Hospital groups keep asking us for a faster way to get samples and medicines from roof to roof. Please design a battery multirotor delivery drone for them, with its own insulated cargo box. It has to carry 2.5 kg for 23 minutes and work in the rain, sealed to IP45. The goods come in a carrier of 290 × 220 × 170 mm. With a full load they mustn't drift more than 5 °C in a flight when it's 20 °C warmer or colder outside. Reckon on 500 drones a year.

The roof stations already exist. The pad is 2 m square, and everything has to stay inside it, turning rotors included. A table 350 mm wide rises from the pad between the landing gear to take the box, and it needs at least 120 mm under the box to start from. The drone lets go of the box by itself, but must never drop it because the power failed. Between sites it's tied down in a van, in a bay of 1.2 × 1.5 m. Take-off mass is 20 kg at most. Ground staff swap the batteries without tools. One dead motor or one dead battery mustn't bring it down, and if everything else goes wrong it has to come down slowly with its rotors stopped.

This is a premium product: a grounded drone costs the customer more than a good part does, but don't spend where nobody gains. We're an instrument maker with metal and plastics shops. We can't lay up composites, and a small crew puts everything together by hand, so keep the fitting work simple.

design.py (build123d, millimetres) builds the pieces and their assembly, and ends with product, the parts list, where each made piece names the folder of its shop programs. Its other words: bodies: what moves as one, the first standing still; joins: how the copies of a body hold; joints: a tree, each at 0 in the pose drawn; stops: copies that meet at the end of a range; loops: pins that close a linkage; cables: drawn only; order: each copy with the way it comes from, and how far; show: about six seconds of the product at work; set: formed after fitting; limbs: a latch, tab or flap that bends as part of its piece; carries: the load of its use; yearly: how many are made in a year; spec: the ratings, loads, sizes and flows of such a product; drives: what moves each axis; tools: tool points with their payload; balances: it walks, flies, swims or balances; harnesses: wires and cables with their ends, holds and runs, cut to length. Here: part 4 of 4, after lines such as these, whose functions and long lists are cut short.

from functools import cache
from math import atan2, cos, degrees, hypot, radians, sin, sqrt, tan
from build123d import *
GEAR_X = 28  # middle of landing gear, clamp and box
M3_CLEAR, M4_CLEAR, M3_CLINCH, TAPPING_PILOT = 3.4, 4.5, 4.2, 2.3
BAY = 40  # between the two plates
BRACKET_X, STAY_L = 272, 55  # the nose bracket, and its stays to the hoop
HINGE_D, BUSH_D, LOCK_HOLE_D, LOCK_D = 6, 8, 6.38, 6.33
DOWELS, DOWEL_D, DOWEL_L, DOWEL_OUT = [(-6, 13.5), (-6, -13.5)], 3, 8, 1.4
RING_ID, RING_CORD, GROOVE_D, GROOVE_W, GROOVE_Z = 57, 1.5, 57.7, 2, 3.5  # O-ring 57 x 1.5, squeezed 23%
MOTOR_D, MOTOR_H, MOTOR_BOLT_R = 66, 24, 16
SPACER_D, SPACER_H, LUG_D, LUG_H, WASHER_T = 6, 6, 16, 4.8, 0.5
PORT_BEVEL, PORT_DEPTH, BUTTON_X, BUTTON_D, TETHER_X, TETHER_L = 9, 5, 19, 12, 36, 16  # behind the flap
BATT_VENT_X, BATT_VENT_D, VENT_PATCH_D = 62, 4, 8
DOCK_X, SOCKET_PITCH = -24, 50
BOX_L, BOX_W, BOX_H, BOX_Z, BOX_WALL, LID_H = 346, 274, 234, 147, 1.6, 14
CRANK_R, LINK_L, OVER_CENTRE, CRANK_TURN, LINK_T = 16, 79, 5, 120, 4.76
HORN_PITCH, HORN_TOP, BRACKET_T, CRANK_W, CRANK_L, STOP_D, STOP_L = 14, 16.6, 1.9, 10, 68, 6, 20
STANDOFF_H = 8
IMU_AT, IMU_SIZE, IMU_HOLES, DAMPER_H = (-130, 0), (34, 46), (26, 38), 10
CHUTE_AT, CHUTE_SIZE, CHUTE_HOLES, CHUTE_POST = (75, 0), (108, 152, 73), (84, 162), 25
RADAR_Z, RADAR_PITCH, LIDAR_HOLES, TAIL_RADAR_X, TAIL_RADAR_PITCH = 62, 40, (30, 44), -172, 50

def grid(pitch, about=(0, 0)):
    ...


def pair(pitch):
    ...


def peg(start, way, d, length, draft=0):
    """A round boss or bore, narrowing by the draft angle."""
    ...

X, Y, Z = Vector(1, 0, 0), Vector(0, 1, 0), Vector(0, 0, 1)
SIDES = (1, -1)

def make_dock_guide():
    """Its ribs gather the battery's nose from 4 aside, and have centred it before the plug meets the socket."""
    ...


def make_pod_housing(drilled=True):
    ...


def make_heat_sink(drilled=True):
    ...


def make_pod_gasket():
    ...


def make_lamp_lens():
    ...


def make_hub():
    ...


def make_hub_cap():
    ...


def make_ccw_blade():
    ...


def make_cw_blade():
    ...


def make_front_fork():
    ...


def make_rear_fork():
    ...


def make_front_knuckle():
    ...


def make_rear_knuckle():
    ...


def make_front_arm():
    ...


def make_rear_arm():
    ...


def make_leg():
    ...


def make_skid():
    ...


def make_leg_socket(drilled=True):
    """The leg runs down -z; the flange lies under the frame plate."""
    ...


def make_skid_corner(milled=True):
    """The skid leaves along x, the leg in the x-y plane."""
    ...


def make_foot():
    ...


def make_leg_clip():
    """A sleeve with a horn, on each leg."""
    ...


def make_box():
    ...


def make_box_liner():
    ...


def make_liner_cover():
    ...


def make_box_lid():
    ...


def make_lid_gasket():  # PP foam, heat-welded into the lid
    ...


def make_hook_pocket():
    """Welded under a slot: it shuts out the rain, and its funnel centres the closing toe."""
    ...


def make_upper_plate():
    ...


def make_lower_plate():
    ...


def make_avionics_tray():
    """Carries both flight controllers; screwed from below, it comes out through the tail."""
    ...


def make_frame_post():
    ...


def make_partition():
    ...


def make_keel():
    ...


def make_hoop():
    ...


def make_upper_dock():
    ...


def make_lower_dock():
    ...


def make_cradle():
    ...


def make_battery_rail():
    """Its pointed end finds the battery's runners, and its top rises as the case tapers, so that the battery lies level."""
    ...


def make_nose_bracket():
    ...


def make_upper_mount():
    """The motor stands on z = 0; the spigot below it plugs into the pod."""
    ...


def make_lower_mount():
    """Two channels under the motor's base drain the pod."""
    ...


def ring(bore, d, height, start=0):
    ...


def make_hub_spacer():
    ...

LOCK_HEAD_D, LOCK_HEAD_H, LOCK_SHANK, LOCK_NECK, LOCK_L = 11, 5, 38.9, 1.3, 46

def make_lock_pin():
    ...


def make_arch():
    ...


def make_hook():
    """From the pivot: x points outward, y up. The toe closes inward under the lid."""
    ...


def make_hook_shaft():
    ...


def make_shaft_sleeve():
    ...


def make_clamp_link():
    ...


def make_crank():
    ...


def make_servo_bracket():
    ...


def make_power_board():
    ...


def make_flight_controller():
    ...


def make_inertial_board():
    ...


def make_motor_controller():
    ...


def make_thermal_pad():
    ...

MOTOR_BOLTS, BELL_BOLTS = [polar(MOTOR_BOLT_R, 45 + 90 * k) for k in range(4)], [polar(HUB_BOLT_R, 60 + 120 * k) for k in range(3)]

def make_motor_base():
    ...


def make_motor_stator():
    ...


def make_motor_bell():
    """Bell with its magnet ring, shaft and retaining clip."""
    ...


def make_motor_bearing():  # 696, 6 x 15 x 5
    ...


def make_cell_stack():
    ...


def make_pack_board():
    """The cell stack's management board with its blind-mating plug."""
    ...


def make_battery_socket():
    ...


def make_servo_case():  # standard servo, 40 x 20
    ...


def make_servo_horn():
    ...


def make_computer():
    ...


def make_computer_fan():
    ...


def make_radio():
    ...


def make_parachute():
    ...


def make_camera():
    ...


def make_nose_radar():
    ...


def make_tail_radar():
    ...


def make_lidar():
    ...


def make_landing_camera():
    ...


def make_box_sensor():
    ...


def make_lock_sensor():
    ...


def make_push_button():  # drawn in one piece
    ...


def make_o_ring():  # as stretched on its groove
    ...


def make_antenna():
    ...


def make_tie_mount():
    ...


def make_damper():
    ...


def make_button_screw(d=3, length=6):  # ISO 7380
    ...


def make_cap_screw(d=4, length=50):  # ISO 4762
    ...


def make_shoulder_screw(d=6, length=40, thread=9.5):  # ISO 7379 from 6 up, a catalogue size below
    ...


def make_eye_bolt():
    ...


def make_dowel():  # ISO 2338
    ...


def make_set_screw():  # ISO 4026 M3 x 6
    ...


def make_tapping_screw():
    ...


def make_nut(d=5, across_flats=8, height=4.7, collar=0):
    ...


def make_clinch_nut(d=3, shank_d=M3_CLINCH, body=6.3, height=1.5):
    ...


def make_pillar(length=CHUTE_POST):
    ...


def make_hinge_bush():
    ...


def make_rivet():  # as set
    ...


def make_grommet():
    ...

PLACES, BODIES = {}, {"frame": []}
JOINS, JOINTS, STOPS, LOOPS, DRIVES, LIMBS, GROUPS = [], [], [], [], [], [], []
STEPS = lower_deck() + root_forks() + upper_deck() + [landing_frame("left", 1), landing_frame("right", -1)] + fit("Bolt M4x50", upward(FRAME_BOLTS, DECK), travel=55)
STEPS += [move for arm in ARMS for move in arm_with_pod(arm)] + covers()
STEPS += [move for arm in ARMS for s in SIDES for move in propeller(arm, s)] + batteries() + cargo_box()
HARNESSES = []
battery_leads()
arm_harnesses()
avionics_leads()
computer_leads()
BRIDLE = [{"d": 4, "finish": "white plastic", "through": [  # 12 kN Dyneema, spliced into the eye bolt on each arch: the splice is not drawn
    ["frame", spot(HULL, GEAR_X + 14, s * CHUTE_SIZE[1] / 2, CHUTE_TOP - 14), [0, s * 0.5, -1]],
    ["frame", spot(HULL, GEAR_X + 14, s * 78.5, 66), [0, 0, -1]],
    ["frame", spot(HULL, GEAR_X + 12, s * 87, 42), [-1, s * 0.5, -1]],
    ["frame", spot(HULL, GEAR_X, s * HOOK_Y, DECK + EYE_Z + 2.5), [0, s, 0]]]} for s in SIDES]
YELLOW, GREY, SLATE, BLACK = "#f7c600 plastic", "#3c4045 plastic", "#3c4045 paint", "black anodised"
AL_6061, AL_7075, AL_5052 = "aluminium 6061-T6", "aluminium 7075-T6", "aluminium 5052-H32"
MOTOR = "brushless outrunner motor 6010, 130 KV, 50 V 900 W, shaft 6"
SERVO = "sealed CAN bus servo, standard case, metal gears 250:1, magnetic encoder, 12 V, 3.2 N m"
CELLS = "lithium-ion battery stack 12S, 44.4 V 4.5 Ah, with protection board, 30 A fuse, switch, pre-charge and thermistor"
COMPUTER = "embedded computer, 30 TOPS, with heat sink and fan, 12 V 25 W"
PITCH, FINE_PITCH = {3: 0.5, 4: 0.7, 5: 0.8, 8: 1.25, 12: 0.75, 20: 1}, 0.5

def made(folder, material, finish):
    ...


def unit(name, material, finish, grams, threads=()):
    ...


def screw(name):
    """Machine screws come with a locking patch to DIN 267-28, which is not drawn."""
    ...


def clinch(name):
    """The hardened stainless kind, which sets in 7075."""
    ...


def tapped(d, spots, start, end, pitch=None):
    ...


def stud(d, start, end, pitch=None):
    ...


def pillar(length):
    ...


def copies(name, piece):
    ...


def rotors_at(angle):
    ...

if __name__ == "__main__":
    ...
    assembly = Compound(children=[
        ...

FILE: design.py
        *copies("Dock guide", make_dock_guide()),  # Dock guide
        *copies("Pod housing", make_pod_housing()),  # Pod housing
        *copies("Heat sink", make_heat_sink()),  # Heat sink
        *copies("Lamp lens", make_lamp_lens()),  # Lamp lens
        *copies("Thermal pad", make_thermal_pad()),  # Thermal pad
        *copies("Pod gasket", make_pod_gasket()),  # Pod gasket
        *copies("Upper mount", make_upper_mount()),  # Upper mount
        *copies("Lower mount", make_lower_mount()),  # Lower mount
        *copies("Hub", make_hub()),  # Hub
        *copies("Hub cap", make_hub_cap()),  # Hub cap
        *copies("Hub spacer", make_hub_spacer()),  # Hub spacer
        *copies("CCW blade", make_ccw_blade()),  # CCW blade
        *copies("CW blade", make_cw_blade()),  # CW blade
        *copies("Front fork", make_front_fork()),  # Front fork
        *copies("Rear fork", make_rear_fork()),  # Rear fork

        *copies("Front knuckle", make_front_knuckle()),  # Front knuckle
        *copies("Rear knuckle", make_rear_knuckle()),  # Rear knuckle
        *copies("Front arm", make_front_arm()),  # Front arm
        *copies("Rear arm", make_rear_arm()),  # Rear arm
        *copies("Lock pin", make_lock_pin()),  # Lock pin
        *copies("Leg", make_leg()),  # Leg
        *copies("Skid", make_skid()),  # Skid
        *copies("Leg socket", make_leg_socket()),  # Leg socket
        *copies("Skid corner", make_skid_corner()),  # Skid corner
        *copies("Foot", make_foot()),  # Foot
        *copies("Leg clip", make_leg_clip()),  # Leg clip
        *copies("Box", make_box()),  # Box
        *copies("Box liner", make_box_liner()),  # Box liner
        *copies("Liner cover", make_liner_cover()),  # Liner cover
        *copies("Box lid", make_box_lid()),  # Box lid
        *copies("Hook pocket", make_hook_pocket()),  # Hook pocket
        *copies("Lid gasket", make_lid_gasket()),  # Lid gasket
        *copies("Upper plate", make_upper_plate()),  # Upper plate
        *copies("Lower plate", make_lower_plate()),  # Lower plate
        *copies("Avionics tray", make_avionics_tray()),  # Avionics tray
        *copies("Frame post", make_frame_post()),  # Frame post
        *copies("Partition", make_partition()),  # Partition
        *copies("Keel", make_keel()),  # Keel
        *copies("Hoop", make_hoop()),  # Hoop
        *copies("Upper dock", make_upper_dock()),  # Upper dock
        *copies("Lower dock", make_lower_dock()),  # Lower dock
        *copies("Cradle", make_cradle()),  # Cradle
        *copies("Battery rail", make_battery_rail()),  # Battery rail
        *copies("Nose bracket", make_nose_bracket()),  # Nose bracket
        *copies("Arch", make_arch()),  # Arch
        *copies("Hook", make_hook()),  # Hook
        *copies("Hook shaft", make_hook_shaft()),  # Hook shaft
        *copies("Shaft sleeve", make_shaft_sleeve()),  # Shaft sleeve
        *copies("Clamp link", make_clamp_link()),  # Clamp link
        *copies("Crank", make_crank()),  # Crank
        *copies("Servo bracket", make_servo_bracket()),  # Servo bracket
        *copies("Power board", make_power_board()),  # Power board
        *copies("Flight controller", make_flight_controller()),  # Flight controller
        *copies("Inertial board", make_inertial_board()),  # Inertial board
        *copies("Motor controller", make_motor_controller()),  # Motor controller
        *copies("Motor base", make_motor_base()),  # Motor base
        *copies("Motor stator", make_motor_stator()),  # Motor stator
        *copies("Motor bearing", make_motor_bearing()),  # Motor bearing
        *copies("Motor bell", make_motor_bell()),  # Motor bell
        *copies("Cell stack", make_cell_stack()),  # Cell stack
        *copies("Pack board", make_pack_board()),  # Pack board
        *copies("Battery socket", make_battery_socket()),  # Battery socket
        *copies("Servo case", make_servo_case()),  # Servo case
        *copies("Servo horn", make_servo_horn()),  # Servo horn
        *copies("Computer", make_computer()),  # Computer
        *copies("Computer fan", make_computer_fan()),  # Computer fan
        *copies("Radio", make_radio()),  # Radio
        *copies("Parachute", make_parachute()),  # Parachute
        *copies("Camera", make_camera()),  # Camera
        *copies("Nose radar", make_nose_radar()),  # Nose radar
        *copies("Tail radar", make_tail_radar()),  # Tail radar
        *copies("Lidar", make_lidar()),  # Lidar
        *copies("Landing camera", make_landing_camera()),  # Landing camera
        *copies("Box sensor", make_box_sensor()),  # Box sensor
        *copies("Sensor nut", make_nut(20, 24, 3)),  # Sensor nut
        *copies("Lock sensor", make_lock_sensor()),  # Lock sensor
        *copies("Main switch", make_push_button()),  # Main switch
        *copies("Load button", make_push_button()),  # Load button
        *copies("Button nut", make_nut(BUTTON_D, 14, 3)),  # Button nut
        *copies("Antenna", make_antenna()),  # Antenna
        *copies("Antenna nut", make_nut(8, 13, 4)),  # Antenna nut
        *copies("Jam nut", make_nut(5, 8, 2.7)),  # Jam nut
        *copies("Tie mount", make_tie_mount()),  # Tie mount
        *copies("Damper", make_damper()),  # Damper
        *copies("Grommet", make_grommet()),  # Grommet
        *copies("O-ring", make_o_ring()),  # O-ring
        *copies("Vent patch", peg((0, 0, 0), Z, VENT_PATCH_D, 0.2)),  # Vent patch
        *copies("Screw M3x5", make_button_screw(3, 5)),  # Screw M3x5
        *copies("Screw M3x6", make_button_screw(3, 6)),  # Screw M3x6
        *copies("Screw M3x8", make_button_screw(3, 8)),  # Screw M3x8
        *copies("Screw M3x10", make_button_screw(3, 10)),  # Screw M3x10
        *copies("Screw M3x12", make_button_screw(3, 12)),  # Screw M3x12
        *copies("Screw M3x16", make_button_screw(3, 16)),  # Screw M3x16
        *copies("Screw M4x6", make_button_screw(4, 6)),  # Screw M4x6
        *copies("Bolt M3x30", make_cap_screw(3, 30)),  # Bolt M3x30
        *copies("Bolt M4x50", make_cap_screw(4, 50)),  # Bolt M4x50
        *copies("Tapping screw", make_tapping_screw()),  # Tapping screw
        *copies("Set screw", make_set_screw()),  # Set screw
        *copies("Root screw", make_button_screw(3, 4)),  # Root screw
        *copies("Eye bolt", make_eye_bolt()),  # Eye bolt
        *copies("Dowel", make_dowel()),  # Dowel
        *copies("Hinge screw", make_shoulder_screw(HINGE_D, BAY, 9.5)),  # Hinge screw
        *copies("Shoulder screw", make_shoulder_screw(4, 6, 4)),  # Shoulder screw
        *copies("Lock nut M3", make_nut(3, 5.5, 2.4, 1.6)),  # Lock nut M3
        *copies("Lock nut M5", make_nut(5, 8, 4.7, 1.5)),  # Lock nut M5
        *copies("Clinch nut M3", make_clinch_nut()),  # Clinch nut M3
        *copies("Standoff", ring(3, M3_CLINCH, STANDOFF_H)),  # Standoff
        *copies("Parachute post", make_pillar(CHUTE_POST)),  # Parachute post
        *copies("Stop post", make_pillar(STOP_L)),  # Stop post
        *copies("Nose stay", make_pillar(STAY_L)),  # Nose stay
        *copies("Hinge bush", make_hinge_bush()),  # Hinge bush
        *copies("Rivet", make_rivet()),  # Rivet
        *copies("Lock pin nut", make_clinch_nut(5, 6.4, 8.7, 5.6)),  # Lock pin nut
        *copies("Blade washer", ring(SPACER_D + 0.1, 13, WASHER_T)),  # Blade washer
        *copies("Link washer", ring(4.3, 9, 0.8)),  # Link washer
    ])

product = {
    "name": "Medical delivery drone with eight coaxial rotors",
    "yearly": 500,
    "pieces": {
        "Top cover": made("top_cover", "ASA", YELLOW),
        "Parachute hatch": made("parachute_hatch", "ASA", YELLOW),
        "Hatch gasket": made("hatch_gasket", "foam", "black foam"),
        "Seam seal": made("seam_seal", "rubber EPDM", "black rubber"),
        "Nose cowl": made("nose_cowl", "ASA", YELLOW),
        "Cheek pane": made("cheek_pane", "acrylic", "dark smoked clear"),
        "Left panel": made("left_panel", "ASA", GREY),
        "Right panel": made("right_panel", "ASA", GREY),
        "Left flap": made("left_flap", "rubber EPDM", "#3c4045 rubber"),
        "Right flap": made("right_flap", "rubber EPDM", "#3c4045 rubber"),
        "Vent filter": made("vent_filter", "felt", "black felt"),
        "Intake filter": made("intake_filter", "felt", "black felt"),
        "Corner seal": made("corner_seal", "foam", "black foam"),
        "Nose seal": made("nose_seal", "foam", "black foam"),
        "Panel seal": made("panel_seal", "foam", "black foam"),
        "Dock seal": made("dock_seal", "foam", "black foam"),
        "Sill seal": made("sill_seal", "foam", "black foam"),
        "Plug seal": made("plug_seal", "foam", "black foam"),
        "Arm grommet": made("arm_grommet", "foam", "black foam"),
        "Knuckle grommet": made("knuckle_grommet", "rubber EPDM", "black rubber"),
        "Battery roof": made("battery_roof", "ASA", GREY),
        "Tail panel": made("tail_panel", "ASA", GREY),
        "Belly": made("belly", "ASA", GREY),
        "Dock cover": made("dock_cover", "ASA", "black plastic"),
        "Battery case": made("battery_case", "PC-ABS V0", GREY),
        "Battery cap": made("battery_cap", "PC-ABS V0", GREY),
        "Battery glide": made("battery_glide", "ABS", "black plastic"),
        "Cell pad": made("cell_pad", "foam", "black foam"),
        "Battery latch": made("battery_latch", "PA6-GF30", "black plastic"),
        "Dock guide": made("dock_guide", "acetal (POM)", "black plastic"),
        "Pod housing": made("pod_housing", "PA6-GF30", GREY),
        "Heat sink": made("heat_sink", "aluminium A380", "#26282c paint"),
        "Lamp lens": made("lamp_lens", "PC", "clear"),
        "Thermal pad": made("thermal_pad", "silicone", "grey rubber"),
        "Pod gasket": made("pod_gasket", "foam", "black foam"),
        "Upper mount": made("upper_mount", AL_6061, BLACK),
        "Lower mount": made("lower_mount", AL_6061, BLACK),
        "Hub": made("hub", AL_7075, BLACK),
        "Hub cap": made("hub_cap", AL_7075, BLACK),
        "Hub spacer": made("hub_spacer", "stainless steel 303", "stainless steel"),
        "CCW blade": made("ccw_blade", "PA6-GF30", "#55585c plastic"),
        "CW blade": made("cw_blade", "PA6-GF30", "#55585c plastic"),
        "Front fork": made("front_fork", AL_7075, BLACK),
        "Rear fork": made("rear_fork", AL_7075, BLACK),
        "Front knuckle": made("front_knuckle", AL_7075, SLATE),
        "Rear knuckle": made("rear_knuckle", AL_7075, SLATE),
        "Front arm": made("front_arm", AL_7075, SLATE),
        "Rear arm": made("rear_arm", AL_7075, SLATE),
        "Lock pin": made("lock_pin", "stainless steel 303", "stainless steel") | {"threads": stud(5, -LOCK_SHANK - LOCK_NECK, -LOCK_L)},
        "Leg": made("leg", AL_7075, SLATE),
        "Skid": made("skid", AL_7075, SLATE),
        "Leg socket": made("leg_socket", "aluminium A356", SLATE),
        "Skid corner": made("skid_corner", "aluminium A356", SLATE),
        "Foot": made("foot", "rubber EPDM", "black rubber"),
        "Leg clip": made("leg_clip", "PA6-GF30", GREY),
        "Box": made("box", "PP", "white plastic"),
        "Box liner": made("box_liner", "foam", "white foam"),
        "Liner cover": made("liner_cover", "foam", "white foam"),
        "Box lid": made("box_lid", "PP", "white plastic"),
        "Hook pocket": made("hook_pocket", "PP", "black plastic"),
        "Lid gasket": made("lid_gasket", "foam", "black foam"),
        "Upper plate": made("upper_plate", AL_7075, BLACK),
        "Lower plate": made("lower_plate", AL_7075, BLACK),
        "Avionics tray": made("avionics_tray", AL_5052, BLACK),
        "Frame post": made("frame_post", AL_6061, BLACK),
        "Partition": made("partition", AL_6061, BLACK),
        "Keel": made("keel", AL_6061, BLACK),
        "Hoop": made("hoop", AL_6061, BLACK),
        "Upper dock": made("upper_dock", AL_7075, BLACK),
        "Lower dock": made("lower_dock", AL_7075, BLACK),
        "Cradle": made("cradle", AL_7075, BLACK),
        "Battery rail": made("battery_rail", "acetal (POM)", "black plastic"),
        "Nose bracket": made("nose_bracket", AL_5052, BLACK),
        "Arch": made("arch", AL_6061, BLACK),
        "Hook": made("hook", AL_6061, BLACK),
        "Hook shaft": made("hook_shaft", "stainless spring steel 301", "stainless steel"),
        "Shaft sleeve": made("shaft_sleeve", "acetal (POM)", "black plastic"),
        "Clamp link": made("clamp_link", AL_6061, BLACK),
        "Crank": made("crank", AL_6061, BLACK),
        "Servo bracket": made("servo_bracket", AL_5052, BLACK),
        "Power board": made("power_board", "FR4", "green board"),
        "Flight controller": made("flight_controller", "FR4", "green board"),
        "Inertial board": made("inertial_board", "FR4", "green board"),
        "Motor controller": made("motor_controller", "FR4", "green board"),
        "Tail seal": made("tail_seal", "foam", "black foam"),
        "Motor base": unit(MOTOR, "aluminium", BLACK, 34, tapped(4, MOTOR_BOLTS, 0, 4)),
        "Motor stator": unit(MOTOR, "copper on silicon steel", "copper", 98),
        "Motor bearing": unit(MOTOR, "stainless steel", "stainless steel", 3.8),
        "Motor bell": unit(MOTOR, "aluminium and steel", BLACK, 70, tapped(3, BELL_BOLTS, MOTOR_H, 19.6)),
        "Cell stack": unit(CELLS, "lithium-ion pouch cells", "aluminium", 740),
        "Pack board": unit(CELLS, "FR4 and PA6", "green plastic", 30),
        "Battery socket": unit("blind-mating battery socket, keyed, 2 poles and a last-mating key and data contact, 60 V 40 A", "PA6-GF30 V0", "black plastic", 14, tapped(3, [(0, s * SOCKET_PITCH / 2) for s in SIDES], 0, 5)),
        "Servo case": unit(SERVO, "PA6-GF30", "black plastic", 62),
        "Servo horn": unit(SERVO, "aluminium", "aluminium", 4, tapped(3, pair(HORN_PITCH), HORN_TOP, 13.2)),
        "Computer": unit(COMPUTER, "aluminium", "aluminium", 230),
        "Computer fan": unit(COMPUTER, "PBT", "black plastic", 18),
        "Radio": unit("two-antenna RTK receiver with 4G modem and backup radio, USB, 5 V 3 W", "aluminium", "aluminium", 45),
        "Parachute": unit("drone parachute for 20 kg with ejector, independent monitor and own cell, 12 V 1 W", "nylon in a PC canister", "orange plastic", 500),
        "Camera": unit("camera module 22 x 22, power and video over coax, 1 W", "aluminium and glass", "black plastic", 16),
        "Nose radar": unit("4D millimetre-wave radar, 12 V 4 W", "PBT", "black plastic", 90, tapped(3, pair(RADAR_PITCH), 0, 7)),
        "Tail radar": unit("4D millimetre-wave radar with recording camera, 12 V 5 W", "PBT", "black plastic", 80, tapped(3, [(0, s * TAIL_RADAR_PITCH / 2) for s in SIDES], 0, 7)),
        "Lidar": unit("solid-state lidar, 12 V 8 W", "aluminium and glass", "black plastic", 170, tapped(3, grid(LIDAR_HOLES), 0, -7)),
        "Landing camera": unit("landing camera with laser height sensor, M20x1 neck, 2 W", "aluminium and glass", BLACK, 45, stud(20, 0, 8)),
        "Box sensor": unit("optical presence sensor, M20x1 neck, 5 V 0.1 W", "PBT", "black plastic", 20, stud(20, 0, 8)),
        "Sensor nut": unit("panel nut M20x1", "PA6", "black plastic", 1, tapped(20, [(0, 0)], 0, 3)),
        "Lock sensor": unit("inductive proximity sensor M5x0.5, range 1.5 (0.6 on aluminium), 5 V 0.05 W", "stainless steel", "stainless steel", 4, stud(5, 0, 24, FINE_PITCH)),
        "Main switch": unit("sealed latching push switch M12x0.75 with leads, 36 V 2 A", "PBT", "black plastic", 4, stud(BUTTON_D, 0, -9)),
        "Load button": unit("sealed momentary push button M12x0.75 with leads, 36 V 2 A", "PBT", "black plastic", 4, stud(BUTTON_D, 0, -9)),
        "Button nut": unit("panel nut M12x0.75", "brass", "nickel", 1.4, tapped(BUTTON_D, [(0, 0)], 0, 3)),
        "Antenna": unit("helical RTK and 4G antenna 32 x 24, M8 stud", "ASA", "#5a5a58 plastic", 20, stud(8, 0, -9)),
        "Antenna nut": {"bought": "ISO4035 M8"},
        "Jam nut": unit("sensor nut M5x0.5", "stainless steel", "stainless steel", 0.7, tapped(5, [(0, 0)], 0, 2.7, FINE_PITCH)),
        "Tie mount": unit("self-adhesive cable tie mount 13 x 19", "PA6", "black plastic", 0.8),
        "Damper": unit("silicone buffer mount 8 x 10 M3, two tapped holes", "silicone", "blue rubber", 1, tapped(3, [(0, 0)], 0, 4.2) + tapped(3, [(0, 0)], DAMPER_H, 5.8)),
        "Grommet": unit("rubber membrane grommet for a 20 mm hole, 1.5 mm panel", "rubber", "black rubber", 1.9),
        "O-ring": {"bought": f"ORING {RING_ID}x{RING_CORD}"},
        "Vent patch": unit("self-adhesive ePTFE vent membrane, 8 across", "polyester-backed membrane", "#c9a227 plastic", 0.02),
        "Screw M3x5": screw("ISO7380 M3x5"),
        "Screw M3x6": screw("ISO7380 M3x6"),
        "Screw M3x8": screw("ISO7380 M3x8"),
        "Screw M3x10": screw("ISO7380 M3x10"),
        "Screw M3x12": screw("ISO7380 M3x12"),
        "Screw M3x16": screw("ISO7380 M3x16"),
        "Screw M4x6": screw("ISO7380 M4x6"),
        "Bolt M3x30": screw("ISO4762 M3x30"),
        "Bolt M4x50": screw("ISO4762 M4x50"),
        "Tapping screw": screw("TAPPING 2.9x9.5"),
        "Set screw": screw("ISO4026 M3x6"),
        "Root screw": screw("ISO7380 M3x4") | {"finish": "brass"},
        "Eye bolt": unit("forged eye bolt M4 x 11, A4, breaks at 4 kN", "stainless steel", "stainless steel", 6.5, stud(4, 0, -11)),
        "Dowel": {"bought": f"ISO2338 {DOWEL_D}x{DOWEL_L}", "material": "stainless steel"},
        "Hinge screw": unit("shoulder screw 6 x 40, M5, ISO 7379, A2", "stainless steel", "stainless steel", 12.6, stud(5, 0, -9.5)),
        "Shoulder screw": unit("shoulder screw 4 x 6, M3 x 4, A2, with locking patch", "stainless steel", "stainless steel", 1.6, stud(3, 0, -4)),
        "Lock nut M3": {"bought": "ISO10511 M3"},
        "Lock nut M5": {"bought": "ISO7040 M5"},
        "Clinch nut M3": clinch("CLINCH M3"),
        "Standoff": clinch("STANDOFF M3x8"),
        "Parachute post": pillar(CHUTE_POST),
        "Stop post": pillar(STOP_L),
        "Nose stay": pillar(STAY_L),
        "Hinge bush": unit("flanged plain bush 6 x 8 x 6, flange 12, plastic", "filled PA6", "dark grey plastic", 0.28),
        "Rivet": unit("closed-end blind rivet 3.2 x 8, sealed, aluminium", "aluminium", BLACK, 0.3) | {"set": True},
        "Lock pin nut": unit("self-clinching locknut M5 with nylon insert, hardened stainless", "stainless steel", "stainless steel", 1.6, tapped(5, [(0, 0)], -0.9, 5.6)),
        "Blade washer": unit("PTFE washer 6.1 x 13 x 0.5", "PTFE", "white plastic", 0.1),
        "Link washer": {"bought": "NYLON M4"},
    },
    "bodies": BODIES,
    "joins": JOINS,
    "joints": JOINTS,
    "stops": STOPS,
    "loops": LOOPS,
    "limbs": LIMBS,
    "drives": DRIVES,
    "harnesses": HARNESSES,
    "cables": BRIDLE,
    "order": GROUPS + STEPS,  # the servo opens the hooks before the box goes on
    "balances": True,
    "tools": [{"on": "Box-1", "at": [GEAR_X, 0, BOX_Z + BOX_H / 2], "payload_kg": 2.5}],
    "carries": [{"on": ["Box liner-1"], "newtons": 25}],
    "show": [
        {"move": rotors_at(1440), "seconds": 3, "steady": True},
        {"move": {"clamp": CRANK_TURN}, "seconds": 1},
        {"move": {"box release": BOX_Z}, "seconds": 1},
        {"move": rotors_at(2160), "seconds": 1.5, "steady": True},
    ],
    # IP45: pods, hatch, seams, battery plugs and box have gaskets or laps, the pods drain, and the boards have a conformal coat
    "spec": {"grams": 13500, "volts": 44.4, "watts": 2100, "ip": 45, "run_hours": 0.38},  # mass without goods and power are those of the 16 kg budget; by estimate they are 15.9 kg and 2.6 kW
}
